Cafes and market stalls want to sell thick round waffles, baked to order by staff with no training. They need a countertop rotary waffle maker: a single electrically heated head with a lid, which the cook fills, shuts and turns over by hand so that batter reaches both baking faces. It works all day among flour, steam and spilt batter, is wiped down each evening, and often stands beside a second machine. One person carries it to the stall.

It is a middle-priced product, made at 3,000 a year. It plugs into an earthed 230 V socket (CEE 7/7 plug) and must satisfy IEC 60335-1. If the temperature control fails, the heat must still be cut off. The head must not turn over while the lid is open.

| Need | Target or limit |
|---|---|
| Waffle | 165 to 205 mm across, 30 to 38 mm thick |
| Turn of the head | 180°, within 2°, level at both ends |
| Hand force at the grip to turn the head | 35 N at most |
| Hand force at the grip to lift the lid | 30 N at most |
| Open lid | stays up unaided at 90° or more |
| Head forced against the end of its turn | withstands 6 N m |
| Baking temperature, both faces | adjustable, 120 to 230 °C |
| Baking timer | audible, at least 4 minutes |
| Input | 1,400 W at most |
| Width over everything | 300 mm at most |
| Mass | 10 kg at most |
| Life | 100,000 bakes |
| Overflow | caught under the whole head; catcher removed without tools |

## Design

**What the brief asks of the structure**

1. **The cavity sets the machine's size.** I choose a cavity 185 mm across and 17 mm deep in each plate, so the waffle is 34 mm thick. With its rim, each plate is 196 mm across. The covers' corners sweep a radius of 110 mm, so the axis stands 128 mm above the deck. That leaves 17 mm over the drip tray's 1 mm floor. A base 250 mm wide keeps the sweep over the deck.

2. **Three load cases matter.** These are the 6 N m against the end of the turn, the cook's normal turning force, and 100,000 half turns out and back for everything that crosses the pivot.

**Carrying a head that opens and turns**

3. **A bearing behind and an open cradle in front.** A head hung only from the rear would save the post. It would need a longer bearing and a stiffer tower, and also a latch, because the lid hangs underneath after the turn. With a cradle, half-round noses on the two plates form one 36 mm journal. Turned over, the lid's nose lies in the hollow and cannot drop. One side of the cradle stands upright and holds the lid shut early in the turn.

4. **The rear bearing is short on purpose.** A 19.8 mm shaft runs in a dry 20 mm bush, 11.5 mm long with its flange. The play lets it tilt 0.2/11.5 rad, or 1°. At the cradle, about 290 mm away, that is 5 mm, so the nose settles into its seat without precise alignment of tower and post.

5. **The handle is a crank.** An 8 mm stainless rod bends 41° sideways, which puts the middle of the grip 89 × sin 41° = 58 mm off the axis. Lifting it opens the lid and pressing it down turns the head. At 6 N m the hand force is 103 N, 87 mm beyond the boss. That gives 9.0 N m on the section drilled for the cross pin (46 mm³), or about 200 MPa in bending, with about 60 MPa of shear from the twist on top. Combined, that is √(200² + 3 × 60²) = 225 MPa, above annealed 304's yield of 205 MPa: the rod is therefore cold-drawn, with a yield of at least 350 MPa. A 6 mm rod would see over 420 MPa even undrilled.

**Crossing the pivot without slip rings**

6. **Half a turn, then back.** Slip rings would allow endless turning, but a thermostat's capillary cannot pass through them. The leads go through the shaft's 12 mm bore and twist by half a turn. The capillary makes 14 turns of 24 mm radius, 2,111 mm long. Its stress range is 193,000 × 0.5 × π/2,111 = 144 MPa, below the 205 MPa yield of annealed 304. Over 100,000 bakes fatigue counts too: 72 MPa either side of a 72 MPa mean, against a fatigue limit of about 240 MPa for smooth 304. Bends and clamped ends raise the stress, so its life is still to be tested.

7. **A keyed disc sets both ends.** Its half-ring lug meets a 6 mm pin at 25 mm radius, so 6 N m becomes 240 N. Two sprung balls, 16 N each, mark the level positions. The slot edges need 2 × 16 × 2/2.24 × 0.0195 = 0.56 N m before friction.

8. **The fully open lid locks the turn.** A fin on its hinge arm then stands about 1 mm beside the front end of the stop pin.

**Heat in a lid that stays light**

9. **Die-cast aluminium A380 plates.** Cast iron holds heat well, but the floors and outer walls alone are about 360 cm³ for the pair. Iron would add 1.6 kg there and bring the estimated 8.5 kg to 10.1 kg, over the limit before studs and hinge arms are counted. Two 600 W tubular heaters are cast in, which gives them better contact than clamps. Most studs are cored from behind to keep the walls even. The coating is 25 µm of PTFE.

10. **No lid spring.** The hinge lies 133 mm behind the head's centre. At 98° two tails on the lid rest on the steel shaft flange, with the lid's centre of mass behind the hinge. The hinge holes are 10.4 mm on 10 mm shoulders, so the lid floats and the rims can meet.

11. **One thermostat and two guards.** The bulb is clamped to the lower plate. A 320 °C manual-reset cut-out beside it opens both heaters. The lid has no bulb, so it gets its own 260 °C self-resetting limiter. The dial ends at 250 °C, just above the 230 °C that baking needs; on a 300 °C dial the lid would stop following at its limiter.

**Spilt batter and cleaning**

12. **Smooth sheet and a loose tray.** The base and tower are 1 mm stainless 430. The tray has welded corners and side skirts that hook 8 mm over the deck's edges. It lifts and slides out sideways, to either side; beside a second machine, the other side must stay free. It ends 5 mm in front of the plates' edge; ended 34 mm sooner, it would leave 29 mm of them over bare deck. The post makes way: its foot and sides are folded to the front. A drip edge on each plate keeps overflow off the cover joint.

**Making 3,000 a year**

- Base, tower, panels, tray, post, cradle and coil cage: laser cut and, except for the flat panels, folded, with no dedicated tooling. Each piece keeps one thickness and, apart from the cradle's hollow, one bend radius, with reliefs at the corners.
- Plates: 6,000 castings justify two dies. They need draft everywhere, cored studs and noses, and drilled fits and threads.
- Covers: one deep-drawn shape in 0.6 mm stainless 304 serves both plates. The notch and hole are cut after drawing.
- Shaft and bearing housing: turned, then milled or drilled. The shaft flange and stop disc are laser cut; the disc's hole is then broached to fit the flats, and the disc hardened.
- Grip: compression-moulded phenolic. Knobs: injection-moulded ABS, one shape for both dials.
- Insulation, fascia and label: steel-rule die.
- Bought: heaters, thermostat, 5-minute bell timer, cut-out, limiter, switch, lamp, fuse holder, bush, detent balls and set screws, shoulder screws, feet, gland, cord and plug.
- Cost: not shown to suit a middle-priced product; parts, dies and labour must still be costed.

**Order of assembly**

1. Put fascia, label and grommet on the base.
2. Fit bearing, shaft, stop disc, coil cage and circlip to the tower, then balls, springs and set screws from the front.
3. Screw tower and post to the deck from below.
4. Wire the lower plate's back. Fit the thermostat, wind its capillary on the cage and pass the bulb through the shaft.
5. Bolt the lower plate to the shaft flange, clamp the bulb, then fit felt and cover.
6. Complete the lid with its handle and hang it on the shoulder screws.
7. Fit and wire the remaining controls and the cord.
8. Close the rear and bottom, and add the tray.
9. Test earth, insulation, power and rotation.

**Check against the brief**

| Target | Verdict |
|---|---|
| Waffle | Met: 185 × 34 mm, within 165 to 205 mm and 30 to 38 mm |
| Turn | To be measured: at worst 181.9°, close under the limit. The disc's hole is drawn 0.05 mm over the flats and may be 0.1 mm over at most: 180° + 2 × 0.05/5.8 rad = 181°. A hole 0.2 mm over would already give 182°. Bush play of 0.2 mm and 0.1 mm off each lug edge, at 25 mm radius, can add 0.4/25 rad, or 0.9° |
| Turning force | To be tested: estimated 1.1 to 1.5 N m, at worst 1.8, or 31 N |
| Lid lift | To be tested: estimated 6 N |
| Open lid | Met: rests at 98°, past the 90° asked |
| 6 N m at the stop | To be tested at baking heat, with 240 N on the pin. The cold-drawn rod sees 225 MPa against a yield of at least 350 MPa; an annealed one would fail, at 205 MPa |
| Temperature | To be tested on both faces |
| Timer | Met: 5 minutes against at least 4, with a bell; it does not switch the heat |
| Input | Met: 2 × 600 = 1,200 W, or 1,260 W with the 5% over that IEC 60335-1 allows, under 1,400 W |
| Width | Met: 256 mm over fuse holder and tray skirt, under 300 mm |
| Mass | To be weighed: estimated 8.5 kg |
| Life | To be tested, leads and capillary first |
| Overflow | Missed under the noses: they reach up to 28 mm past the tray, and batter running out along them would drip in front of it; how much does is still to be tested. A loose catcher round the post, reaching beyond the noses, must be added. Met under the plates: the tray passes their front edge by 5 mm. It comes out without tools |
| IEC 60335-1 | To be tested |
| Heat cut off after a control fault | Missed if the plate settles just short of 320 °C; to be tested with thermocouples |
| No turn with the lid open | Missed part way: the fin meets the stop pin only once the lid is up by about 80°; a lid lifted less does not lock the turn. An interlock pin, still to be worked out, must replace the fin and free the head only when the lid is shut, and the lid only when the head is level |

**What stays open, and what must change**

- With a stuck thermostat, the hottest part of the face may briefly reach 345 to 350 °C and mark the coating. With the lid open, on low voltage or in a draught, the plate may settle just short of tripping the cut-out. PTFE gives off harmful fumes at such heat; the cut-out must trip lower, at a setting to be tested, above the dial's 250 °C.
- The lid is not held over the first 6° of the turn, or up to 17° with side play. Drag there comes close to the torque at which a lifted grip opens the lid. The interlock must hold it.
- The cradle is open above, so a hard upward pull on the handle lifts the nose until the short bush takes the load. The pull that bush and tower withstand must be worked out before release; if it is too small, the cradle needs a catch over the nose.

To the buyer: the model that follows has neither the interlock, the lower cut-out nor the catcher under the noses yet. All three hold up its release.

design.py (build123d, millimetres) builds the pieces and their assembly, and ends with product, the parts list, where each made piece names the folder of its shop programs. Part 1 of 2:

FILE: design.py
"""Rotary waffle maker, 230 V 1200 W. The rear panel faces -y; the lid stands open."""
from functools import cache
from math import atan2, cos, degrees, hypot, radians, sin, sqrt, tan

from build123d import *


SHEET, BRACKET = 1, 1.5                     # sheet thicknesses; inside bend radius = thickness
BEND = 2 * SHEET                            # room that a bend takes
WIDTH, LENGTH, BASE_H, FOOT_H = 250, 380, 80, 15
TOWER_D, TOWER_H, LIP = 82, 160, 15
RETURN, TOWER_FOOT = 15, 28                 # inward flanges
PANEL_X, PANEL_Z, PANEL_SLOT = 117, (20, 130), 4.5      # rear panel screws, and how far their slots run upward
WELD_X, WELD_Z, WELD_D = 118.5, (8, 36), 2.5            # plug welds at the base's corners
PANEL_Y = BEND + 0.5                        # the panel's seat, with play under the lip
TOWER_SCREWS = [(s * 105, y) for s in (1, -1) for y in (22, 62)] + [(0, 68)]
BOTTOM_SCREWS = [(s * 117, y) for s in (1, -1) for y in (70, 310)]
FEET = [(s * 92, y) for s in (1, -1) for y in (28, LENGTH - 28)]
TRAY_Y, TRAY_L, TRAY_H, SKIRT_H, TRAY_W = 84, 278, 14, 22, WIDTH + 1.4
GLAND_AT, EARTH_AT, LABEL_AT = (-64, 41), (-96, 43), (3, 53)            # on the rear face
LABEL, STICKER_D, FILM = (96, 47), 20, 0.25
GROMMET_AT, CLIP_AT, BLOCK_AT, BLOCK_SCREWS = (30, 24), (41, 48), (-50, 40), 38
BUNDLE_D, CLIP_EYE, CLIP_FOOT = 6.4, (11, 0, 4), 1.6                    # the leads to the head and their clips
FUSE_AT, FUSE_D = (-WIDTH / 2, 70, 41), 12.7
SWITCH_AT, LAMP_AT, SWITCH_CUT, LAMP_D = (73, 27), (73, 58), (22, 30), 10   # on the front face
DIALS, DIAL_SCREWS, DIAL_SWEEP = [(0, 36), (-80, 36)], 28, 270          # thermostat and timer
KNOB_GAP, KNOB_CLIP_T, KNOB_CLIP_Z, KNOB_CLIP_L = 1.5, 0.3, 12, 10
TAPPING_PILOT, M4_CLEAR, M5_CLEAR, CLINCH_HOLE, WASHER_T = 3.2, 4.5, 5.5, 5.4, 0.5
BASE_Z = FOOT_H + SHEET
DECK_Z = BASE_Z + BASE_H

# Baking head: origin in the middle of the shut plates, on the axis of the flip
HEAD_Y, AXIS_H = 259, 128                   # AXIS_H: above the deck
PLATE_R, CAVITY_R, DEPTH, WALL, RIM_H, SPIGOT_R = 98, 92.5, 17, 4, 4, 95
BACK, BAND_Z = DEPTH + WALL, RIM_H + 0.3
DRIP_R, DRIP_H = 94.8, 3                    # the band stands over the cover's flange, and overflow drips off it
DRAFT, CORE_DRAFT, SLIDE_DRAFT, STUD_DRAFT = 1.5, 3, 2, 12
STUD, STUD_FIRST, STUD_PITCH, STUD_GAP, STUD_CORNER, STUD_FIELD_R, RIB = 17, 20, 26, 3, 4.2, 86, 5.5
NOSE_R, NOSE_END, BOSS_END, BOSS_SIDE = 18, 122, 131, 8
NOSE_WALL, NOSE_FLOORS = 3, (97, 100.5)     # the lower and the upper nose are cored from their ends, clear of batter and cradle
HINGE_Y, HINGE_Z, OPEN = -133, 29, 98
HOOD_HALF, HOOD_TOP, HOOD_REAR, HOOD_IN, EAR_BOTTOM = 47, 53, HINGE_Y - 13, 41.5, 5
HOOD_UNDER = [(-99, BACK), (-111.5, 16.5), (-118, EAR_BOTTOM)]          # arc of its underside
TAIL_L, TAIL_X = 27, (13.5, 42.5)           # the lid's stops reach so far behind the hinge, on both sides of the shaft
FIN, FIN_Y = (9, 11, 12), HINGE_Y - 3.5     # with the lid open it stands beside the stop pin, and locks the flip
ARM_HALF, ARM_TOP, ARM_REAR, ARM_FRONT = 39, 41, HINGE_Y - 13.5, HINGE_Y + 10
GUARD_TOP, DUCT_TOP, WINDOW = 45.5, 31, (48, 10.5)      # the arm's rear ridge shuts the hood; the leads leave in front of it
NECK_HALF, NECK_TOP, NECK_R = 35, 46, 86
SHOULDER_D, SHOULDER_L, HINGE_THREAD, HINGE_HEAD, HINGE_SLOT = 10, 8, 11, (16, 3.8), (2, 1.9)    # DIN 923 M8
SEAT_X, SEAT_Z, SEAT_WASHER = 37.4, HINGE_Z - 8.3, 1.6                  # flat seats for the hinge screws' washers
EAR_HOLE = 10.4                             # the lid floats, so that the rims meet all round
COVER_R, COVER_H, COVER_T, COVER_FLANGE, COVER_ROUND, FLANGE_ROUND = 90, 45, 0.6, 94, 3.6, 2
NOTCH_HALF, NOTCH_H, COVER_HOLE = NECK_HALF + 0.4, NECK_TOP - BACK + 0.3, 10.5
HEATER_D, HEATER_HALF, HEATER_CORNER, HEATER_END, HEATER_BEND = 6.5, 59, 14, 20, 8
HEATER_Z, HEATER_TOP, PIN_TOP = BACK + 2, BACK + 15, BACK + 23          # its middle, and the ends of its sheath and pins
HEATER_RIB = (12, 7.5)                      # the heater is cast into this rib
BOSS_Z = BACK + 8
BEAM_X, CLAMP_Y, BULB_Y, LIMITER_Y, EARTH_Y, LEAD_Y = 72, 46, 30, -28, -45, -72
SCREW_BOSSES = [(BEAM_X, 0), (-BEAM_X, 0), (0, LEAD_Y), (0, EARTH_Y)]
BOSSES, LOWER_BOSSES = SCREW_BOSSES + [(0, LIMITER_Y)], SCREW_BOSSES + [(0, CLAMP_Y)]
CUTOUT_AT = (STUD_FIRST + STUD_PITCH / 2, 18)                           # between two studs, beside the bulb and as hot as it
BULB_D, BULB_L, CLAMP_T, CLAMP_NIP = 4, 70, 0.5, 0.4                    # the clamp is sprung over the bulb by the nip
BULB_AT = (0, BULB_Y, BOSS_Z + CLAMP_NIP - BULB_D / 2)
BEAM_W, FELT_T, FELT_R = 24, 10, 85         # the felt is nipped between beam and cover
NUT_H, NUT_PILOT, PILOT_H, LOCK_T = 8, 12.5, 1.15, 0.9                  # DIN 929 weld nut and DIN 6798 washer for M10
COVER_DRAW = 1                              # the bolt springs the cover's roof so far onto the nut, which presses its flange home
ROOF_Z = BACK + COVER_H - COVER_T
BEAM_TOP = ROOF_Z - COVER_DRAW - NUT_H
M4_TAP, M5_TAP, M8_TAP, HINGE_TAP = (4, 3.3, 10.5, 12), (5, 4.2, 12.5, 14.5), (8, 6.8, 10, 12.5), (8, 6.8, 15, 15)     # size, drill, tap depth, drill depth
CUTOUT_TAP = (*M4_TAP[:2], 7.5, 9)          # shallow, as no rib lies under the cut-out's boss

# Handle
ROD_D, ROD_Z, ROD_KNEE, ROD_ANGLE, ROD_BEND = 8, 9, 151, 41, 24
GRIP_AT, GRIP_L, GRIP_R, FLUTES = 35, 108, (13, 15.5), 12
ROD_HOLE, ROD_START = 8.1, 102              # the rod bottoms in its hole
PIN_Y, PIN_D, PIN_L = 125.5, 3, 16          # the cross pin takes the flip's torque, and can be driven through
ROD_THREAD, INSERT, INSERT_SUNK = 16, (12, 21), 5                       # the warm insert lies out of a finger's reach
ROD_LEG = GRIP_AT + INSERT_SUNK + ROD_THREAD

# Pivot
SHAFT_D, SHAFT_BORE, COLLAR_D, FLATS, SPIGOT_L = 20, 12, 24, 16, 6
SHAFT_PLAY = 0.2                            # the shaft tilts 1 degree in the short bush, so the nose finds its cradle within 5 mm
FLANGE_T, FLANGE_SCREWS = 4, [(31.5, -8.5), (-31.5, -8.5)]
BUSH_D, BUSH_L, BUSH_FLANGE = 23, 10, (30, 1.5)                         # ISO 3547 flanged bush
HOUSING_D, HOUSING_L, HOUSING_SCREWS = 60, 26, [(x, y) for x in (15, -15) for y in (15, -15)]
CHANNEL_W, CHANNEL_D, CHANNEL_Z = 68, 15, (4, TOWER_H - 3)
DISC_T, DISC_GAP, DISC_PLAY, DISC_R, LUG_R = 3, 1, 0.3, 21.5, 28
STOP_R, STOP_ANGLE, STOP_D, STOP_L, STOP_OUT = 25, 110, 6, 50, 18       # the pin stands out of both ends of the housing
STOP_AT = (STOP_R * cos(radians(STOP_ANGLE)), STOP_R * sin(radians(STOP_ANGLE)))
BALL_D, BALL_R, DIMPLE_D, POCKET_D, DETENT_SCREW_L = 6, 19.5, 4, 6.2, 8
SPRING_D, SPRING_WIRE, SPRING_FREE = 5.8, 0.8, 18.5                     # 16 N on each ball, which runs dry in its pocket
CLIP_T, GROOVE = 1.2, (19, 1.3)                                         # DIN 471 for 20 mm
FLANGE_Y = HEAD_Y + ARM_REAR - FLANGE_T
HOUSING_Y = TOWER_D - SHEET - BRACKET
COLLAR_L = FLANGE_Y - HOUSING_Y - BUSH_FLANGE[1]
DISC_Y = HOUSING_Y - HOUSING_L - DISC_GAP
FLATS_AT = FLANGE_Y - DISC_Y - DISC_PLAY
GROOVE_AT = FLANGE_Y - DISC_Y + DISC_T + SHEET
SHAFT_L = GROOVE_AT + 4.5
TAIL_Y = FLANGE_Y - SHAFT_L
COIL_R, COIL_TURNS, COIL_Y, COIL_PITCH = 24, 14, 20, 1.4                # 2.1 m of capillary share the half turn: 0 to 145 MPa
CAGE_R, CAGE_W, CAGE_L = 20.5, 12, 33
BALL_Y = DISC_Y + sqrt(BALL_D**2 - DIMPLE_D**2) / 2
SPRING_Y = BALL_Y + sqrt(BALL_D**2 - (SPRING_D - 2 * SPRING_WIRE)**2) / 2
SPRING_L = HOUSING_Y - DETENT_SCREW_L - SPRING_Y

# Front post
POST_Y, POST_HALF, POST_D, POST_FOOT, POST_SCREWS = 363, (25, 15.5), 14, 15, [(11, 8), (-11, 8)]
CRADLE_Y, CRADLE_W, CRADLE_R, WING_ANGLE, WING_L, WING_TAB = 368, 17, NOSE_R + 0.3, 36, 35, 12
CRADLE_H = AXIS_H + CRADLE_R - NOSE_R - 0.05
KEEPER_H, KEEPER_WING = 5.7, (26, 7)

UP = (Align.CENTER, Align.CENTER, Align.MIN)
DOWN = (Align.CENTER, Align.CENTER, Align.MAX)
CUT = Mode.SUBTRACT
X, Y, Z = Vector(1, 0, 0), Vector(0, 1, 0), Vector(0, 0, 1)
OVER = Rot(0, 180, 0)
REAR = Plane.XZ
FRONT = Plane((0, LENGTH, 0), x_dir=X, z_dir=Y)


def slope(run, angle):
    return run * tan(radians(angle))


def on_front(x, z):
    return Location(FRONT) * Pos(x, -z)


def on_rear(x, z):
    return Location(REAR) * Pos(x, z)


def turned(points):
    """A body of revolution about z, from its (r, z) outline."""
    with BuildPart() as p:
        with BuildSketch(Plane.XZ):
            with BuildLine():
                Polyline(points, close=True)
            make_face()
        revolve(axis=Axis.Z)
    return p.part


def drilled(d, depth):
    """A blind hole that goes down from z = 0."""
    return turned([(0, 1), (d / 2, 1), (d / 2, -depth), (0, -depth - 0.3 * d)])


def tapped(size, drill, tap_depth, depth):
    """A tapped hole that goes down from z = 0."""
    thread = [(0, 1), (size / 2, 1), (size / 2, -tap_depth)]
    pilot = [(drill / 2, -tap_depth), (drill / 2, -depth), (0, -depth - 0.3 * drill)]
    return turned(thread + (pilot if depth > tap_depth else [(0, -depth)]))


def flange(corner, inward, rise, width, height, t=SHEET):
    """A square flange with its bend; corner is the middle of the outside corner line."""
    with BuildPart() as p:
        with BuildSketch(Plane(corner, x_dir=inward, z_dir=inward.cross(rise))):
            with Locations((2 * t, 2 * t)):
                Circle(2 * t)
                Circle(t, mode=CUT)
            Rectangle(2 * t, 2 * t, align=Align.MIN, mode=Mode.INTERSECT)
            with Locations((0, 2 * t)):
                Rectangle(t, height - 2 * t, align=Align.MIN)
        extrude(amount=width / 2, both=True)
    return p.part


def strip(points, radii, width):
    """A bent strip, width along y, that lies under its top line in xz."""
    with BuildPart() as p:
        with BuildSketch(Plane.XZ):
            with BuildLine():
                FilletPolyline(points, radius=radii)
                offset(amount=BRACKET, side=Side.RIGHT)
            make_face()
        extrude(amount=width / 2, both=True)
    return p.part


def holes(places, d, depth=3):
    with Locations(*places):
        Cylinder(d / 2, 2 * depth, mode=CUT)


def bearing_holes(y):
    """For the bush's flange and the detent screws, the housing's screws and the stop pin."""
    bearing = Pos(Y=y) * on_rear(0, AXIS_H)
    with BuildSketch() as opening:
        Circle(BUSH_FLANGE[0] / 2 + 0.5)
        SlotCenterToCenter(2 * BALL_R, M8_TAP[0] + 1)
    extrude(bearing * opening.sketch, amount=3, both=True, mode=CUT)
    holes([bearing * Pos(at) for at in HOUSING_SCREWS], M5_CLEAR)
    holes([bearing * Pos(STOP_AT)], STOP_D + 1)


def front_openings(screw_d, more=0):
    """Switch, lamp and dial holes of the front face."""
    with Locations(on_front(*SWITCH_AT)):
        Box(SWITCH_CUT[0] + more, SWITCH_CUT[1] + more, 6, mode=CUT)
    holes([on_front(*LAMP_AT)], LAMP_D + more)
    holes([on_front(*at) for at in DIALS], 10)
    holes([on_front(x + s * DIAL_SCREWS / 2, z) for x, z in DIALS for s in (1, -1)], screw_d)


# ---------------------------------------------------------------- body

def make_base():
    """Folded box, with tabs on its sides."""
    # The tabs are plug welded behind the end walls; a piece's welds to itself stand under no join
    inset = SHEET + 0.1
    side = LENGTH - 2 * (inset + BEND)
    with BuildPart() as p:
        with Locations((0, LENGTH / 2, BASE_H)):
            Box(WIDTH - 2 * BEND, LENGTH - 2 * BEND, SHEET, align=DOWN)
        for y, inward in ((0, Y), (LENGTH, -Y)):
            add(flange((0, y, BASE_H), inward, -Z, WIDTH - 2 * BEND, BASE_H))
        for s in (1, -1):
            x = s * WIDTH / 2
            add(flange((x, LENGTH / 2, BASE_H), -s * X, -Z, side, BASE_H - BEND))
            add(flange((x, LENGTH / 2, 0), Z, -s * X, side - 6, RETURN))
            for y, inward in ((inset, Y), (LENGTH - inset, -Y)):
                add(flange((x, y, BASE_H / 2), inward, -s * X, BASE_H - 10, 12))
        holes([(x, y, BASE_H) for x, y in TOWER_SCREWS], M4_CLEAR)
        holes([(x, POST_Y + y, BASE_H) for x, y in POST_SCREWS], M4_CLEAR)
        holes([(BLOCK_AT[0] + s * BLOCK_SCREWS / 2, BLOCK_AT[1], BASE_H) for s in (1, -1)], TAPPING_PILOT)
        holes([(*CLIP_AT, BASE_H)], TAPPING_PILOT)
        holes([(*GROMMET_AT, BASE_H)], 20)
        holes(BOTTOM_SCREWS, TAPPING_PILOT)
        holes([on_rear(*GLAND_AT)], 16.2)       # M16 cable gland
        holes([on_rear(*EARTH_AT)], M4_CLEAR)
        holes([on(s * WELD_X, z) * Pos(Z=-SHEET / 2) for on in (on_rear, on_front) for s in (1, -1) for z in WELD_Z], WELD_D, SHEET / 2)
        holes([Pos(FUSE_AT) * Rot(0, 90, 0)], FUSE_D)
        front_openings(M4_CLEAR)
    return p.part


def make_bottom_plate():
    with BuildPart() as p:
        with BuildSketch():
            with Locations((0, LENGTH / 2)):
                RectangleRounded(WIDTH - 2 * BEND, LENGTH - 2 * BEND, 3)
        extrude(amount=SHEET)
        holes(BOTTOM_SCREWS, 5)
        holes(FEET, CLINCH_HOLE)
    return p.part


def make_tower():
    """Front, top and sides from one blank; the top's mitred lip laps over the rear panel."""
    half, wall_h = WIDTH / 2, TOWER_H - 2 * BEND
    with BuildPart() as p:
        with Locations((0, TOWER_D - SHEET / 2, BEND)):
            Box(WIDTH - 2 * BEND, SHEET, wall_h, align=UP)
        add(flange((0, TOWER_D, 0), Z, -Y, WIDTH - 2 * TOWER_FOOT - 2, TOWER_FOOT))
        add(flange((0, TOWER_D, TOWER_H), -Z, -Y, WIDTH - 2 * BEND, TOWER_D - BEND))
        add(flange((0, 0, TOWER_H), Y, -Z, WIDTH - 2 * BEND, LIP))
        with BuildSketch(REAR):
            for s in (1, -1):
                x, z, mitre = s * (half - BEND), TOWER_H - LIP, LIP - BEND
                Polygon((x, z), (x, z + mitre), (x - s * mitre, z), align=None)
        extrude(amount=-SHEET, mode=CUT)
        for s in (1, -1):
            add(flange((s * half, TOWER_D, TOWER_H / 2), -s * X, -Y, wall_h, TOWER_D - PANEL_Y - BEND))
            add(flange((s * half, PANEL_Y, TOWER_H / 2), Y, -s * X, wall_h, RETURN))
            add(flange((s * half, TOWER_D / 2 + 1, 0), Z, -s * X, TOWER_D - 12, TOWER_FOOT))
            with Locations((s * (half - SHEET / 2), TOWER_D / 2 + 1, TOWER_H)):
                Box(SHEET, TOWER_D - 8, BEND, align=DOWN)
            with Locations((s * (half - BEND / 2), TOWER_D, TOWER_H)):      # slit, so that the punch ends short of the lip
                Box(BEND, 2 * BEND, LIP + 1, align=DOWN, mode=CUT)
            with Locations((s * (half - SHEET / 2), TOWER_D - BEND, TOWER_H - BEND - 1)):
                Box(SHEET, BEND, LIP - BEND - 1, align=DOWN)
            with Locations((s * (half - BEND + 0.4), TOWER_D / 2, TOWER_H)):
                Box(0.8, TOWER_D - 6, SHEET, align=DOWN)
        holes(TOWER_SCREWS, CLINCH_HOLE)
        holes([on_rear(s * PANEL_X, z) for s in (1, -1) for z in PANEL_Z], TAPPING_PILOT, 5)
        bearing_holes(TOWER_D)
    return p.part


def make_bearing_bracket():
    """Channel behind the tower's front; it carries the bearing's tilt to the folds above and below."""
    low, high = CHANNEL_Z
    with BuildPart() as p:
        with Locations((0, -BRACKET / 2, low)):
            Box(CHANNEL_W - 4 * BRACKET, BRACKET, high - low, align=UP)
        for s in (1, -1):
            add(flange((s * CHANNEL_W / 2, 0, (low + high) / 2), -s * X, -Y, high - low, CHANNEL_D, BRACKET))
        bearing_holes(0)
    return p.part


def make_rear_panel():
    with BuildPart() as p:
        with BuildSketch():
            with Locations((0, 0.5)):
                RectangleRounded(WIDTH - BEND, TOWER_H - BEND - 1, 1, align=(Align.CENTER, Align.MIN))
            with Locations(*[(s * PANEL_X, z + PANEL_SLOT / 2) for s in (1, -1) for z in PANEL_Z]):
                SlotCenterToCenter(PANEL_SLOT, M4_CLEAR, rotation=90, mode=CUT)
        extrude(amount=SHEET)
    return p.part


def make_drip_tray():
    """Folded pan."""
    # TIG welds fill the corners' seams and reliefs, so that it is tight; it is drawn as folded
    with BuildPart() as p:
        Box(TRAY_W - 2 * BEND, TRAY_L - 2 * BEND, SHEET, align=UP)
        for s in (1, -1):
            add(flange((s * TRAY_W / 2, 0, 0), -s * X, Z, TRAY_L - 2 * BEND, TRAY_H))
            add(flange((0, s * TRAY_L / 2, 0), -s * Y, Z, TRAY_W - 2 * BEND, TRAY_H))
            with Locations((0, s * (TRAY_L - SHEET) / 2, TRAY_H)):
                Box(TRAY_W, SHEET, TRAY_H - BEND - 1, align=DOWN)
            with Locations((s * (TRAY_W - SHEET) / 2, 0, TRAY_H)):
                Box(SHEET, TRAY_L - BEND - 0.4, TRAY_H - BEND - 1, align=DOWN)
    return p.part


def make_tray_skirt():
    """Spot welded to the tray's side; it reaches down over the base and locates the tray."""
    with BuildPart() as p:
        with BuildSketch():
            RectangleRounded(TRAY_L, SKIRT_H, 1)
        extrude(amount=SHEET)
    return p.part


def make_post():
    """Tapered channel with a foot, folded to the front to leave the tray room; its top is scooped to the cradle."""
    bend, seat_r = 2 * BRACKET, CRADLE_R + BRACKET
    low, high = POST_HALF[0] - bend, POST_HALF[1] - bend
    top = CRADLE_H - sqrt(seat_r**2 - high**2)
    with BuildPart() as p:
        with BuildSketch(REAR):
            Polygon((-low, bend), (low, bend), (high, top), (-high, top), align=None)
            with Locations((0, CRADLE_H)):
                Circle(seat_r, mode=CUT)
        extrude(amount=-BRACKET)
        add(flange((0, 0, 0), Z, Y, 2 * low, POST_FOOT, BRACKET))
        for s in (1, -1):
            start, end = Vector(s * low, 0, bend), Vector(s * high, 0, top)
            along = (end - start).normalized()
            inward = s * along.cross(Y)
            add(flange((start + end) / 2 + along - inward * bend, inward, Y, (end - start).length - 2, POST_D, BRACKET))
        holes(POST_SCREWS, CLINCH_HOLE)
    return p.part


def make_cradle():
    """The noses turn in its hollow. The side that the lid's nose turns to is upright, and keeps the lid shut until the head is level."""
    c, s = cos(radians(WING_ANGLE)), sin(radians(WING_ANGLE))
    root = -CRADLE_R / c
    x, z = (WING_L + CRADLE_R * s / c) * c, root + (WING_L + CRADLE_R * s / c) * s
    keeper = [(-CRADLE_R - KEEPER_WING[0], KEEPER_H - KEEPER_WING[1]), (-CRADLE_R, KEEPER_H), (-CRADLE_R, root - slope(CRADLE_R, WING_ANGLE))]
    return strip([*keeper, (x, z), (x + WING_TAB * s, z - WING_TAB * c)], [2 * BRACKET, CRADLE_R, 2 * BRACKET], CRADLE_W)


def make_fascia():
    with BuildPart() as p:
        with BuildSketch(FRONT):
            with Locations((0, -BASE_H / 2 + 1)):
                RectangleRounded(WIDTH - 6, BASE_H - 4, 2)
        extrude(amount=FILM)
        front_openings(9, 1.2)
        holes([on_front(x, z + 33) for x, z in DIALS], 3)      # index marks
    return p.part

def make_rating_label():
    with BuildPart() as p:
        with BuildSketch():
            RectangleRounded(*LABEL, 1)
        extrude(amount=FILM)
    return p.part


def spindle_section(more=0):
    with BuildSketch() as s:
        Circle(3 + more)
        with Locations((0, 1.6 + more)):
            Rectangle(6, 2, align=(Align.CENTER, Align.MIN), mode=CUT)
    return s.sketch

def make_knob():
    """Skirt with ticks, fluted grip, and a hub for the clip of a 6 mm spindle with a 4.6 flat."""
    with BuildPart() as p:
        add(turned([(25, 0), (27, 0), (26.95, 2.5), (16, 8), (15, 24), (0, 24), (0, 22), (12.6, 22), (13.6, 7), (24.9, 1.3)]))
        fillet(p.edges().sort_by(Axis.Z)[-1], 1.5)
        with BuildSketch(Plane.XY.offset(22)):
            Circle(5)
        extrude(amount=-16, taper=0.6)
        fillet(p.edges().filter_by_position(Axis.Z, 21.9, 22.1).filter_by(GeomType.CIRCLE), 0.6)
        add(turned([(0, 6), (3.6, 6), (3.45, KNOB_CLIP_Z), (0, KNOB_CLIP_Z)]), mode=CUT)
        extrude(Pos(Z=KNOB_CLIP_Z) * spindle_section(KNOB_CLIP_T + 0.1), amount=KNOB_CLIP_L, taper=0.55, mode=CUT)     # the split clip follows the draft
        with PolarLocations(19.3, 8), Locations((0, 0, 9)):
            Cone(3.7, 5.2, 16, align=UP, mode=CUT)
        with BuildPart(mode=Mode.PRIVATE) as tick:
            with BuildSketch(Plane.XZ):
                Polygon((21, 5.1), (26, 2.6), (26, 7), (21, 7), align=None)
            extrude(amount=0.5, both=True)
        with PolarLocations(0, 6, -90, DIAL_SWEEP, endpoint=True):
            add(tick.part, mode=CUT)
    return p.part


# ---------------------------------------------------------------- baking head

def heater_path():
    h = HEATER_HALF
    points = [(HEATER_END, -h, HEATER_TOP), (HEATER_END, -h, HEATER_Z), (h, -h, HEATER_Z), (h, h, HEATER_Z)]
    points += [(-x, y, z) for x, y, z in reversed(points)]
    with BuildLine() as path:
        FilletPolyline(points, radius=[HEATER_BEND] + 4 * [HEATER_CORNER] + [HEATER_BEND])
    return path.wire()


@cache
def waffle_room():
    """The hollow of one plate: four quadrants of tapered studs."""
    grid = [STUD_FIRST + k * STUD_PITCH for k in range(3)]
    with BuildPart() as studs:
        with BuildSketch(Plane.XY.offset(DEPTH)):
            with Locations(*[(x, y) for x in grid for y in grid if hypot(x, y) < PLATE_R]):
                Rectangle(STUD - 2 * STUD_CORNER, STUD - 2 * STUD_CORNER)
            Circle(STUD_FIELD_R - STUD_CORNER, mode=Mode.INTERSECT)
            offset(amount=STUD_CORNER)
        extrude(amount=STUD_GAP - DEPTH, taper=STUD_DRAFT)
        fillet(studs.edges().group_by(Axis.Z)[0], 0.8)
    with BuildPart() as p:
        Cone(CAVITY_R, CAVITY_R - slope(DEPTH, 4), DEPTH, align=UP)
        for plane in (Plane.XZ, Plane.YZ):
            with BuildSketch(plane):
                Polygon((-1.2, 0.5), (1.2, 0.5), (RIB / 2, DEPTH), (-RIB / 2, DEPTH), align=None)
            extrude(amount=PLATE_R, both=True, mode=CUT)
        fillet([e for e in p.edges() if e.bounding_box().max.Z > DEPTH - 0.1], 1.2)
        with PolarLocations(0, 4):
            add(studs.part, mode=CUT)
        fillet([e for floor in p.faces().group_by(Axis.Z)[-1] for root in floor.inner_wires() for e in root.edges()], 1.2)
    return p.part


def heater_rib():
    width, height = HEATER_RIB
    with BuildPart() as p:
        for s, mode in ((1, Mode.ADD), (-1, CUT)):
            with BuildSketch(Plane.XY.offset(BACK)):
                RectangleRounded(2 * HEATER_HALF + s * width, 2 * HEATER_HALF + s * width, HEATER_CORNER + s * width / 2)
            extrude(amount=height, taper=s * 2 * CORE_DRAFT, mode=mode)
        fillet(p.edges().group_by(Axis.Z)[-1], 4)
        with Locations((0, -HEATER_HALF, BACK)):
            Box(2 * HEATER_END, 2 * width, height, align=UP, mode=CUT)
        with BuildSketch(Plane.XY.offset(BACK)):        # round the heater's rising ends
            with Locations(*[(s * (HEATER_END + HEATER_BEND / 4), -HEATER_HALF) for s in (1, -1)]):
                SlotCenterToCenter(HEATER_BEND / 2, width + 1)
        extrude(amount=HEATER_Z + HEATER_BEND + 0.5 - BACK, taper=CORE_DRAFT)
    return p.part


def plate_back(bosses):
    """Adds the drip edge, the screw bosses and the heater's rib, and cores the studs out."""
    outside = PLATE_R - slope(BACK, DRAFT)
    add(turned([(DRIP_R, BACK), (outside, BACK), (outside - 0.2, BACK + DRIP_H), (DRIP_R + 0.3, BACK + DRIP_H)]))
    with Locations(*[(x, y, BACK) for x, y in bosses]):
        Cone(4.8, 4.4, BOSS_Z - BACK, align=UP)
    add(heater_rib())
    grid = [s * (STUD_FIRST + k * STUD_PITCH) for k in range(3) for s in (1, -1)]
    with BuildPart(mode=Mode.PRIVATE) as pockets:
        with BuildSketch(Plane.XY.offset(BACK)):
            with Locations(*[(x, y) for x in grid for y in grid if hypot(x, y) < STUD_FIELD_R - STUD / 2]):
                RectangleRounded(11, 11, 4)
        extrude(amount=STUD_GAP + WALL - BACK, taper=STUD_DRAFT)
    add(pockets.part, mode=CUT)


def arm_plan(half, neck, rear):
    """An arm seen from above: full width at the hinge, narrowing to the neck."""
    side = [(half, rear), (half, -113), (neck, -94), (neck, -70)]
    with BuildSketch() as s:
        with BuildLine():
            FilletPolyline(side + [(-x, y) for x, y in reversed(side)], radius=[20, 12, 2, 2, 12, 20])
            Line((-half, rear), (half, rear))
        make_face()
    return s.sketch


def duct_plan(half, rear):
    """The way for the leads through an arm, seen from above."""
    side = [(half, rear), (half - slope(-114 - rear, SLIDE_DRAFT), -114), (NECK_HALF - 5, -95), (NECK_HALF - 6, -70)]
    with BuildSketch() as s:
        Polygon(side + [(-x, y) for x, y in reversed(side)], align=None)
    return s.sketch


def neck_end():
    return turned([(0, 0), (NECK_R - 1, 0), (NECK_R + 1.5, HOOD_TOP), (0, HOOD_TOP)])


def neck_lip(start):
    """Narrows an arm's mouth to a slot that passes leads but no finger."""
    return Pos(Z=start) * ring(NECK_R, 2 * (NECK_R + WALL), NECK_TOP)


def nose(end):
    """Half of the front journal."""
    with BuildPart() as p:
        with BuildSketch(REAR.offset(-CAVITY_R)):
            Circle(NOSE_R)
            Rectangle(2 * NOSE_R, NOSE_R, align=(Align.CENTER, Align.MIN), mode=Mode.INTERSECT)
        extrude(amount=CAVITY_R - end)
    return p.part


def nose_core(end, floor, web=0):
    """The hollow in a nose; a web is left for the handle's rod."""
    with BuildPart() as p:
        with BuildSketch(REAR.offset(-end)) as s:
            Circle(NOSE_R - NOSE_WALL)
            with Locations((0, NOSE_WALL)):
                Rectangle(2 * NOSE_R, NOSE_R, align=(Align.CENTER, Align.MIN), mode=Mode.INTERSECT)
            if web:
                Rectangle(web, 2 * NOSE_R, mode=CUT)
            fillet(s.vertices(), 1.5)
        extrude(amount=end - floor, dir=-Y, taper=DRAFT)
    return p.part


def upper_nose_core():
    """A hollow on each side of the web, and the cored hole that is drilled out for the rod."""
    with BuildPart() as p:
        add(nose_core(BOSS_END, NOSE_FLOORS[1], 2 * BOSS_SIDE))
        with Locations(Pos(0, BOSS_END, ROD_Z) * Rot(-90, 0, 0)):
            Cone(2.9, 3.8, BOSS_END - NOSE_FLOORS[0], align=DOWN)
    return p.part


def lower_nose_core():
    return OVER * nose_core(NOSE_END, NOSE_FLOORS[0])


def hood_duct():
    ceiling = HOOD_TOP - WALL
    with BuildPart() as p:
        with BuildSketch(Plane.YZ):
            with BuildLine():
                Polyline((-120, BACK + 1), (-70, BACK + 3), (-70, NECK_TOP - 4.5), (-93, NECK_TOP - 3.5),
                         (-112, ceiling - 1), (HOOD_REAR, ceiling), (HOOD_REAR, 0), (-122.5, 1), close=True)
            make_face()
        extrude(amount=HOOD_HALF, both=True)
        extrude(duct_plan(HOOD_IN, HOOD_REAR), amount=HOOD_TOP, dir=Z, mode=Mode.INTERSECT)
        add(neck_lip(BACK + 13.5), mode=CUT)
        add(neck_end(), mode=CUT)
    return p.part


def hood():
    """The lid's hinge arm, before it is hollowed."""
    with BuildPart() as p:
        with BuildSketch(Plane.YZ):
            with BuildLine():
                Polyline(HOOD_UNDER[-1], (HOOD_REAR, EAR_BOTTOM), (HOOD_REAR, HOOD_TOP))
                FilletPolyline((HOOD_REAR, HOOD_TOP), (-111, HOOD_TOP), (-93, NECK_TOP), (-70, NECK_TOP), radius=20)
                Polyline((-70, NECK_TOP), (-70, BACK), HOOD_UNDER[0])
                ThreePointArc(HOOD_UNDER)
            make_face()
        extrude(amount=HOOD_HALF, both=True)
        extrude(Pos(Z=EAR_BOTTOM) * arm_plan(HOOD_HALF, NECK_HALF + 0.5, HOOD_REAR - 5), amount=HOOD_TOP, dir=Z, taper=DRAFT, mode=Mode.INTERSECT)
        fillet([e for e in p.edges() if e.bounding_box().min.Z > NECK_TOP - 1 and e.bounding_box().size.Y > 1 and e.bounding_box().max.Y < -71], 3)
        add(neck_end(), mode=CUT)
    return p.part


def tail_edge():
    """(y, z) of the edge with which the open lid lies on the back of the shaft's flange."""
    behind, c, s = HINGE_Y - ARM_REAR + FLANGE_T, cos(radians(OPEN)), sin(radians(OPEN))
    return HINGE_Y - TAIL_L, HINGE_Z + (behind - TAIL_L * c) / s


def hood_tails():
    (y, z), (inner, outer) = tail_edge(), TAIL_X
    with BuildPart() as p:
        with BuildSketch(Plane.YZ):
            Polygon((HOOD_REAR, HOOD_TOP - WALL), (HOOD_REAR, HOOD_TOP), (y + 0.3, z + WALL), (y, z), align=None)
        extrude(amount=HOOD_HALF, both=True)
        with BuildSketch(Plane.XY.offset(HOOD_TOP - WALL)):
            with GridLocations(outer + inner, 0, 2, 1), Locations((0, HOOD_REAR)):
                Rectangle(outer - inner, 2 * TAIL_L)
        extrude(amount=2 * WALL, taper=CORE_DRAFT, mode=Mode.INTERSECT)
    return p.part


def rim_room():
    """Where the lower plate's rim lies when the lid is shut."""
    return turned([(0, 0), (PLATE_R + 1, 0), (PLATE_R + 0.6, BAND_Z), (0, BAND_Z)])


def upper_casting():
    with BuildPart() as p:
        add(turned([(0, 0), (SPIGOT_R - 0.3, 0), (SPIGOT_R, BAND_Z), (PLATE_R, BAND_Z), (PLATE_R - slope(BACK - BAND_Z, DRAFT), BACK), (0, BACK)]))
        with BuildPart():       # under the hood the rim's draft is turned round
            with Locations((0, 0, BAND_Z)):
                Cone(PLATE_R, PLATE_R + 0.6, BACK - BAND_Z, align=UP)
            with Locations((0, -PLATE_R)):
                Box(2 * NECK_HALF + 0.6, 20, BACK, align=UP, mode=Mode.INTERSECT)
        plate_back(BOSSES)
        add([hood(), hood_tails()])
        add(hood_duct(), mode=CUT)
        with BuildSketch(Plane.XY.offset(HOOD_TOP)):
            with Locations((0, FIN_Y)):
                RectangleRounded(*FIN[:2], 2)
        extrude(amount=FIN[2], taper=CORE_DRAFT)
        add(nose(BOSS_END).cut(rim_room()))
        with BuildSketch():
            with Locations((BOSS_SIDE, NOSE_END)):
                Rectangle(NOSE_R, NOSE_R, align=Align.MIN)
        extrude(amount=NOSE_R, taper=-DRAFT, mode=CUT)
        add([upper_nose_core(), waffle_room()], mode=CUT)
    return p.part


def make_upper_plate():
    with BuildPart() as bores:
        with Locations(*[(x, y, BOSS_Z) for x, y in BOSSES]):
            add(tapped(*M4_TAP))
        with Locations((0, HINGE_Y, HINGE_Z)):
            Cylinder(EAR_HOLE / 2, 2 * HOOD_HALF, rotation=(0, 90, 0))
        with Locations(Pos(0, BOSS_END, ROD_Z) * Rot(-90, 0, 0)):
            add(drilled(ROD_HOLE, BOSS_END - ROD_START))
        with Locations((0, PIN_Y, ROD_Z)):
            Cylinder(PIN_D / 2, 2 * NOSE_R, rotation=(0, 90, 0))
    with BuildPart() as p:
        add(upper_casting())
        add([bores.part, heater_tube()], mode=CUT)
    return p.part


def arm_duct():
    inner, floor = ARM_FRONT - WALL, WALL - NECK_TOP
    with BuildPart() as p:
        with BuildSketch(Plane.YZ):
            Polygon((ARM_REAR, floor), (-70, floor + 2.5), (-70, -WALL - 2), (inner + 0.5, -WALL),
                    (inner - 0.7, DUCT_TOP), (ARM_REAR, DUCT_TOP + 0.7), align=None)
        extrude(amount=ARM_HALF, both=True)
        extrude(duct_plan(ARM_HALF - WALL, ARM_REAR), amount=HOOD_TOP, both=True, mode=Mode.INTERSECT)
        with Locations(Pos(0, -PLATE_R, -BACK - 0.1) * Rot(-SLIDE_DRAFT, 0, 0) * Pos(Y=PLATE_R)):
            Cylinder(PLATE_R + 0.8, 2 * BACK, align=UP, mode=CUT)
        add([OVER * neck_end(), OVER * neck_lip(BACK + 11.5)], mode=CUT)
        for x, z, r, length in [(x, z, 5, 56) for x, z in FLANGE_SCREWS] + [(s * (ARM_HALF - WALL), HINGE_Z, 8.5, 24) for s in (1, -1)]:
            with Locations(Pos(x, ARM_REAR, z) * Rot(-90, 0, 0)):
                Cone(r, r + slope(length, DRAFT), length, align=UP, mode=CUT)
        with BuildSketch(REAR.offset(-ARM_REAR)):       # cores behind the hinge screws
            with Locations(*[(s * (SEAT_X - 6), HINGE_Z + 3) for s in (1, -1)]):
                SlotOverall(17, 5, rotation=90)
        extrude(amount=-7, taper=CORE_DRAFT)
    return p.part


def arm_recess():
    """Cores a flange bolt's boss from the side, ahead of its thread."""
    with BuildPart() as p:
        with BuildSketch(Plane.YZ.offset(ARM_HALF)):
            with Locations((-112, FLANGE_SCREWS[0][1])):
                SlotOverall(31, 6)
        extrude(amount=-8, taper=CORE_DRAFT)
    return p.part


def arm():
    """The lower plate's hinge arm, before it is hollowed."""
    with BuildPart() as p:
        with BuildSketch(Plane.YZ):
            with BuildLine():
                Polyline((-70, 0), (-70, -NECK_TOP), (ARM_REAR, -NECK_TOP), (ARM_REAR, ARM_TOP + 1), (ARM_REAR + 4.5, GUARD_TOP),
                         (ARM_REAR + 6, GUARD_TOP), (HINGE_Y - 3, ARM_TOP))
                FilletPolyline((HINGE_Y - 3, ARM_TOP), (ARM_FRONT - 1.2, ARM_TOP), (ARM_FRONT, 0), (-70, 0), radius=[6, 3])
            make_face()
        extrude(amount=ARM_HALF, both=True)
        extrude(arm_plan(ARM_HALF, NECK_HALF + 0.5, ARM_REAR - 5), amount=HOOD_TOP, both=True, taper=DRAFT, mode=Mode.INTERSECT)
        add(OVER * neck_end(), mode=CUT)
        with Locations(*[(s * (SEAT_X + WALL), HINGE_Y, SEAT_Z) for s in (1, -1)]):
            Box(2 * WALL, 30, 30, align=UP, mode=CUT)
    return p.part


def lower_casting():
    with BuildPart() as dish:       # built back up, like the upper plate
        add(turned([(0, 0), (SPIGOT_R + 0.4, 0), (SPIGOT_R + 0.8, -RIM_H), (PLATE_R - 0.2, -RIM_H), (PLATE_R, 0), (PLATE_R - slope(BACK, DRAFT), BACK), (0, BACK)]))
        add(nose(NOSE_END))
        plate_back(LOWER_BOSSES + [CUTOUT_AT])
        with BuildSketch(Plane.XY.offset(BACK)):            # saddle for the bulb
            with Locations((0, BULB_Y)):
                SlotCenterToCenter(BULB_L, 7.5)
        extrude(amount=BULB_AT[2] - 0.5 - BACK, taper=CORE_DRAFT)
        with Locations(BULB_AT):
            add(make_bulb(), mode=CUT)
    with BuildPart() as p:
        add([arm(), OVER * dish.part])
        add([arm_duct(), arm_recess(), arm_recess().mirror(Plane.YZ), lower_nose_core(), OVER * waffle_room()], mode=CUT)
        with BuildSketch(Plane.XY.offset(DUCT_TOP - 0.5)):  # the leads leave by this window and notch
            with Locations((0, HINGE_Y - 1)):
                RectangleRounded(*WINDOW, 3)
        extrude(amount=GUARD_TOP - DUCT_TOP + 1, taper=-CORE_DRAFT, mode=CUT)
        holes([Pos(0, ARM_FRONT, ARM_TOP + 8) * Rot(90, 0, 0)], 32, 8)
    return p.part


def make_lower_plate():
    with BuildPart() as bores:
        with Locations(*[Pos(x, y, -BOSS_Z) * OVER for x, y in LOWER_BOSSES]):
            add(tapped(*M4_TAP))
        with Locations(OVER * Pos(*CUTOUT_AT, BOSS_Z)):
            add(tapped(*CUTOUT_TAP))
        with Locations(*[Pos(x, ARM_REAR, z) * Rot(90, 0, 0) for x, z in FLANGE_SCREWS]):
            add(tapped(*M5_TAP))
        with Locations(*[Pos(s * SEAT_X, HINGE_Y, HINGE_Z) * Rot(0, s * 90, 0) for s in (1, -1)]):
            add(tapped(*HINGE_TAP))
    with BuildPart() as p:
        add(lower_casting())
        add([bores.part, OVER * heater_tube()], mode=CUT)
    return p.part


def cover_shell():
    r, t = COVER_R, COVER_T
    with BuildPart() as p:
        with BuildSketch(Plane.XZ):
            with BuildLine():
                FilletPolyline((0, COVER_H), (r, COVER_H), (r, t), (COVER_FLANGE, t), radius=[COVER_ROUND, FLANGE_ROUND])
                offset(amount=t, side=Side.RIGHT)
            make_face()
        revolve(axis=Axis.Z)
    return p.part


def make_cover():
    with BuildPart() as p:
        add(cover_shell())
        holes([(0, 0, COVER_H)], COVER_HOLE)
        edge = [(-sqrt((COVER_R - COVER_T)**2 - (NOTCH_HALF - slope(z, DRAFT))**2), z) for z in (NOTCH_H, 0)]
        with BuildSketch(Plane.YZ):     # the notch closes round the arm's tapered neck
            Polygon((-PLATE_R, NOTCH_H), (-PLATE_R, 0), *edge[::-1], align=None)
        extrude(amount=PLATE_R, both=True, mode=CUT)
    return p.part


def make_beam():
    """Bridge that carries the cover."""
    foot, knee, end = BOSS_Z + BRACKET, HEATER_HALF, BEAM_X + 7
    with BuildPart() as p:
        add(strip([(-end, foot), (-knee, foot), (-knee, BEAM_TOP), (knee, BEAM_TOP), (knee, foot), (end, foot)],
                  [BRACKET, 2 * BRACKET, 2 * BRACKET, BRACKET], BEAM_W))
        holes([(s * BEAM_X, 0, foot) for s in (1, -1)], M4_CLEAR)
        holes([(0, 0, BEAM_TOP)], NUT_PILOT)
    return p.part


def make_clamp():
    """Leaf spring that presses the thermostat's bulb into its saddle."""
    with BuildPart() as p:
        with BuildSketch():
            with Locations((0, (BULB_Y - CLAMP_Y) / 2)):
                RectangleRounded(16, CLAMP_Y - BULB_Y + 12, 3)
            Circle(M4_CLEAR / 2, mode=CUT)
        extrude(amount=CLAMP_T)
    return p.part


def make_insulation():
    with BuildPart() as p:
        Cylinder(FELT_R, FELT_T, align=UP)
        Hole(10)
    return p.part


def make_handle_rod():
    """Origin at the knee; the grip lies to one side: lifted, it opens the lid, and pressed down, it cranks the head over."""
    with BuildPart() as p:
        with BuildLine():
            FilletPolyline((0, ROD_START - ROD_KNEE), (0, 0), (Rot(Z=ROD_ANGLE) * Pos(Y=ROD_LEG)).position, radius=ROD_BEND)
        with BuildSketch(REAR.offset(ROD_KNEE - ROD_START)):
            Circle(ROD_D / 2)
        sweep()
        holes([Pos(Y=PIN_Y - ROD_KNEE) * Rot(0, 90, 0)], PIN_D, ROD_D)
    return p.part


def make_grip():
    small, large = GRIP_R
    with BuildPart() as p:
        Cone(small, large, GRIP_L, align=UP)
        fillet(p.edges().filter_by(GeomType.CIRCLE).sort_by(Axis.Z)[-1], 3)
        with PolarLocations(small + 5.6, FLUTES), Locations(Rot(0, degrees(atan2(large - small, GRIP_L)), 0)):
            Cylinder(6, 2 * GRIP_L + 10, mode=CUT)
        floor = INSERT_SUNK + INSERT[1] + 5       # cored from the far end
        add(turned([(0, floor), (7.5, floor), (9.5, GRIP_L), (0, GRIP_L)]), mode=CUT)
        Cone(ROD_D / 2 + 1, ROD_D / 2 + 0.8, INSERT_SUNK, align=UP, mode=CUT)
        with Locations((0, 0, INSERT_SUNK)):
            Cylinder(INSERT[0] / 2, INSERT[1], align=UP, mode=CUT)
    return p.part


# ---------------------------------------------------------------- pivot

def shaft_outline():
    """(r, z) of the shaft's outside, from the spigot to the tail."""
    r, collar, groove = (SHAFT_D - SHAFT_PLAY) / 2, COLLAR_D / 2, GROOVE[0] / 2
    return [(r, -SPIGOT_L), (r, 0), (collar, 0), (collar, COLLAR_L), (r, COLLAR_L), (r, GROOVE_AT), (groove, GROOVE_AT),
            (groove, GROOVE_AT + GROOVE[1]), (r, GROOVE_AT + GROOVE[1]), (r, SHAFT_L - 0.5), (r - 0.5, SHAFT_L)]


def make_shaft():
    bore = SHAFT_BORE / 2
    with BuildPart() as p:
        add(turned(shaft_outline() + [(bore + 1, SHAFT_L), (bore, SHAFT_L - 1), (bore, 1 - SPIGOT_L), (bore + 1, -SPIGOT_L)]))
        with Locations(*[(s * (FLATS / 2 + 2), 0, FLATS_AT) for s in (1, -1)]):
            Box(4, SHAFT_D, SHAFT_L - FLATS_AT, align=UP, mode=CUT)
    return p.part


def make_shaft_flange():
    """Closes the lower arm; the open lid's tails rest against its back."""
    with BuildPart() as p:
        with BuildSketch():
            with Locations((0, -NECK_TOP)):
                RectangleRounded(2 * ARM_HALF - 2, NECK_TOP + HINGE_Z + 4, 2, align=(Align.CENTER, Align.MIN))
            Circle(SHAFT_D / 2, mode=CUT)
            with Locations(*FLANGE_SCREWS):
                Circle(M5_CLEAR / 2, mode=CUT)
        extrude(amount=FLANGE_T)
    return p.part

def make_bearing_housing():
    with BuildPart() as p:
        Cylinder(HOUSING_D / 2, HOUSING_L, align=UP)
        Hole(BUSH_D / 2)
        chamfer(p.edges().filter_by(GeomType.CIRCLE), 0.5)
        with Locations(*HOUSING_SCREWS), Locations(Rot(180, 0, 0)):
            add(tapped(*M5_TAP), mode=CUT)
        with GridLocations(2 * BALL_R, 0, 2, 1):        # balls and springs go in from the front, behind their screws
            Hole(POCKET_D / 2)
            with Locations(Rot(180, 0, 0)):
                add(tapped(*M8_TAP), mode=CUT)
        with Locations(STOP_AT):
            Hole(STOP_D / 2)
    return p.part


def keyed_hole(play=0.2):
    with BuildSketch() as s:
        Circle(SHAFT_D / 2)
        Rectangle(FLATS + play, SHAFT_D + 1, mode=Mode.INTERSECT)
    return s.sketch


def make_stop_disc():
    """Keyed on the shaft's flats; its lug meets the pin after half a turn, and the balls drop into its slots."""
    with BuildPart() as p:
        with BuildSketch():
            Circle(LUG_R)
            with Locations(Rot(Z=STOP_ANGLE) * Pos(Y=STOP_D / 2)):
                Rectangle(HOUSING_D, HOUSING_D, align=(Align.CENTER, Align.MAX), mode=CUT)
            Circle(DISC_R)
            with GridLocations(2 * BALL_R + 1, 0, 2, 1):
                SlotCenterToCenter(5, DIMPLE_D, mode=CUT)
            add(keyed_hole(0.05), mode=CUT)     # at most 0.1 over the flats, as its play adds to the half turn
        extrude(amount=DISC_T)
    return p.part


def make_coil_cage():
    """Turns with the shaft; its four arms carry the capillary's coil, and keep it off the leads."""
    with BuildPart() as p:
        with BuildSketch():
            Circle(SHAFT_D / 2 + 4)
            with PolarLocations(0, 2, 0, 180):
                Rectangle(2 * (CAGE_R - BEND), CAGE_W)
            add(keyed_hole(), mode=CUT)
        extrude(amount=SHEET)
        with PolarLocations(0, 4):
            add(flange((CAGE_R, 0, 0), -X, Z, CAGE_W, CAGE_L))
    return p.part


def make_detent_spring():
    return ring(SPRING_D - 2 * SPRING_WIRE, SPRING_D, SPRING_L)


# ---------------------------------------------------------------- bought parts

def ring(bore, outside, height):
    return turned([(bore / 2, 0), (outside / 2, 0), (outside / 2, height), (bore / 2, height)])


def hexagon(across, height, bore=0):
    r = across / 2
    with BuildPart() as p:
        with BuildSketch():
            RegularPolygon(r, 6, major_radius=False)
        extrude(amount=height)
        add(turned([(bore / 2, 0), (r, 0), (1.2 * r, 0.15 * r), (1.2 * r, height - 0.15 * r), (r, height), (bore / 2, height)]), mode=Mode.INTERSECT)
    return p.part


def pan_screw(d, length, head_d, head_h, point=0.5):
    r = head_d / 2
    with BuildPart() as p:
        add(turned([(0, -length), (max(d / 2 - point, 0.4), -length), (d / 2, point - length), (d / 2, 0), (r, 0), (r, head_h), (0, head_h)]))
        fillet(p.edges().sort_by(Axis.Z)[-1], 0.55 * head_h)
        with Locations((0, 0, head_h)), PolarLocations(0, 2, 0, 180):
            Box(r, 0.9, 0.6 * head_h, align=DOWN, mode=CUT)
    return p.part


def make_hinge_screw():
    """Its square shoulder is tightened on a steel washer, and the lid turns on the shoulder."""
    r, thread_r, tip, (head_d, head_h) = SHOULDER_D / 2, HINGE_TAP[0] / 2, -HINGE_THREAD, HINGE_HEAD
    top = SHOULDER_L + head_h
    with BuildPart() as p:
        add(turned([(0, tip), (thread_r - 0.6, tip), (thread_r, tip + 0.6), (thread_r, 0), (r, 0), (r, SHOULDER_L), (head_d / 2, SHOULDER_L), (head_d / 2, top), (0, top)]))
        fillet(p.edges().sort_by(Axis.Z)[-1], 1.5)
        with Locations((0, 0, top)):
            Box(head_d + 1, *HINGE_SLOT, align=DOWN, mode=CUT)
    return p.part


def hex_bolt(d, length, across, head_h):
    with BuildPart() as p:
        add(hexagon(across, head_h))
        Cylinder(d / 2, length, align=DOWN)
    return p.part


def make_cover_bolt():
    """Its head is indented."""
    with BuildPart() as p:
        add(hex_bolt(10, 12, 16, 6.4))
        holes([(0, 0, 6.4)], 11, 0.6)
    return p.part


def make_weld_nut():
    with BuildPart() as p:
        add(hexagon(17, NUT_H, 10))
        Cylinder(NUT_PILOT / 2 - 0.1, PILOT_H, align=DOWN)
        Hole(5)
    return p.part


def make_gland():
    with BuildPart() as p:
        add(turned([(0, -8), (8, -8), (8, 0), (7.6, 0), (7.6, 5.5), (10.6, 5.5), (10.6, 19), (10, 21), (7.6, 25), (0, 25)]))
        add(hexagon(19, 3.5))
        with PolarLocations(12.6, 6), Locations((0, 0, 9)):     # the cap's grip
            Cylinder(2.6, 14, align=UP, mode=CUT)
        Hole(3.5)
    return p.part


def heater_tube():
    path = heater_path()
    with BuildPart() as p:
        with BuildSketch(Plane(path @ 0, z_dir=path % 0)):
            Circle(HEATER_D / 2)
        sweep(path=path)
    return p.part


def make_heater():
    with BuildPart() as p:
        add(heater_tube())
        with Locations(heater_path() @ 0, heater_path() @ 1):
            Cylinder(2.7, 3, align=UP)                          # ceramic bead
            Cylinder(1.25, PIN_TOP - HEATER_TOP, align=UP)      # terminal pin
    return p.part


def make_bulb():
    with BuildPart() as p:
        Cylinder(BULB_D / 2, BULB_L, rotation=(0, 90, 0))
        fillet(p.edges().filter_by(GeomType.CIRCLE), 1.5)
    return p.part


def tabs(places, height=8):
    with Locations(*places):
        Box(6.3, 0.8, height, align=DOWN)


def make_limiter():
    with BuildPart() as p:
        Cylinder(2, 6, align=DOWN)
        Cylinder(8, 13, align=UP)
        tabs([Rot(Z=a) * Pos(0, 7, 11) * Rot(90, 0, 0) for a in (90, -90)])
    return p.part


def make_cutout():
    with BuildPart() as p:
        add(make_limiter())
        Cylinder(1.5, 16, align=UP)     # reset button
    return p.part


def make_control(size):
    """Body of the thermostat or the timer: two M4 holes 28 apart, round a 6 mm spindle."""
    with BuildPart() as p:
        with BuildSketch():
            RectangleRounded(*size[:2], size[3])
        extrude(amount=-size[2])
        holes([(s * DIAL_SCREWS / 2, 0) for s in (1, -1)], 4, 9)
        holes([(0, 0)], 6.1, 10)
    return p.part


def make_thermostat():
    with BuildPart() as p:
        add(make_control((44, 36, 30, 3)))
        tabs([(s * 12, 0, -30) for s in (1, -1)])
    return p.part


def make_spindle():
    with BuildPart() as p:
        with Locations((0, 0, -10)):
            Cylinder(3, 16.5, align=UP)
        extrude(spindle_section(), amount=24.5)
    return p.part


def make_knob_clip():
    """Split spring sleeve: its barbs bite into the knob's hub, and its bowed leaf presses on the spindle's flat."""
    with BuildPart() as p:
        extrude(spindle_section(KNOB_CLIP_T) - spindle_section(), amount=KNOB_CLIP_L)
        with Locations(*[(s * (3 + KNOB_CLIP_T), 0, 3) for s in (1, -1)]):
            Box(2 * KNOB_CLIP_T, 1.5, 1.5)
        with Locations((0, -3)):
            Box(1.5, 2, KNOB_CLIP_L, align=UP, mode=CUT)
        with Locations((0, 1.6, KNOB_CLIP_L / 2)):
            Box(3, 2 * KNOB_CLIP_T, 4)
    return p.part


def make_switch():
    w, h = SWITCH_CUT
    with BuildPart() as p:
        Box(w + 3, h + 3, 2, align=UP)
        Box(w - 0.2, h - 0.2, 18, align=DOWN)
        with BuildSketch(Plane.YZ):     # snap barbs
            for s in (1, -1):
                Polygon((s * (h / 2 - 1), -1.3), (s * (h / 2 + 0.5), -1.3), (s * (h / 2 - 1), -10), align=None)
        extrude(amount=5, both=True)
        with Locations((0, 0, 2)):
            Box(w - 3, h - 3, 8, align=DOWN, mode=CUT)
        tabs([(x, y, -18) for x in (5, -5) for y in (6, -6)])
    return p.part


def make_rocker():
    w, h = SWITCH_CUT
    with BuildPart() as p:
        with BuildSketch(Plane.YZ):
            Polygon((-12, -2), (0, -6), (12, -2), (12, 3), (0, 4), (-12, 8), align=None)
        extrude(amount=(w - 3.1) / 2, both=True)
    return p.part


def make_lamp():
    r = LAMP_D / 2
    with BuildPart() as p:
        add(turned([(0, -22), (r - 0.1, -22), (r - 0.1, -6), (r + 0.4, -1.3), (r - 0.1, -1.3), (r - 0.1, 0), (7, 0), (7, 2), (4, 5), (0, 5)]))
        tabs([(0, s * 2.5, -22) for s in (1, -1)])
    return p.part


def make_fuse_holder():
    r = FUSE_D / 2
    with BuildPart() as p:
        add(turned([(0, -28), (r - 0.1, -28), (r - 0.1, -7), (r + 0.5, -1.1), (r - 0.1, -1.1), (r - 0.1, 0), (7.5, 0), (7.5, 2), (5.5, 2), (5.5, 4), (0, 4)]))
        with Locations((0, 0, 4)):
            Box(8, 1.2, 1.5, align=DOWN, mode=CUT)
        tabs([(0, s * 3.5, -28) for s in (1, -1)])
    return p.part


def make_terminal_block():
    with BuildPart() as p:
        Box(BLOCK_SCREWS + 10, 16, 3, align=UP)
        Box(26, 20, 16, align=UP)
        holes([(s * BLOCK_SCREWS / 2, 0) for s in (1, -1)], M4_CLEAR)
        holes([Pos(x, y, 8) * Rot(90, 0, 0) for x in (6, -6) for y in (10, -10)], 3.5, 6)
        holes([(x, y, 16) for x in (6, -6) for y in (5, -5)], 4, 4)
    return p.part

def make_ring_terminal():
    with BuildPart() as p:
        Cylinder(4, 0.8, align=UP)
        with Locations((0, -6, 0)):
            Box(3.6, 6, 0.8, align=UP)
        with Locations((0, -12, 0)):
            Box(3.6, 6, 3.2, align=UP)
        Hole(2.15)
    return p.part
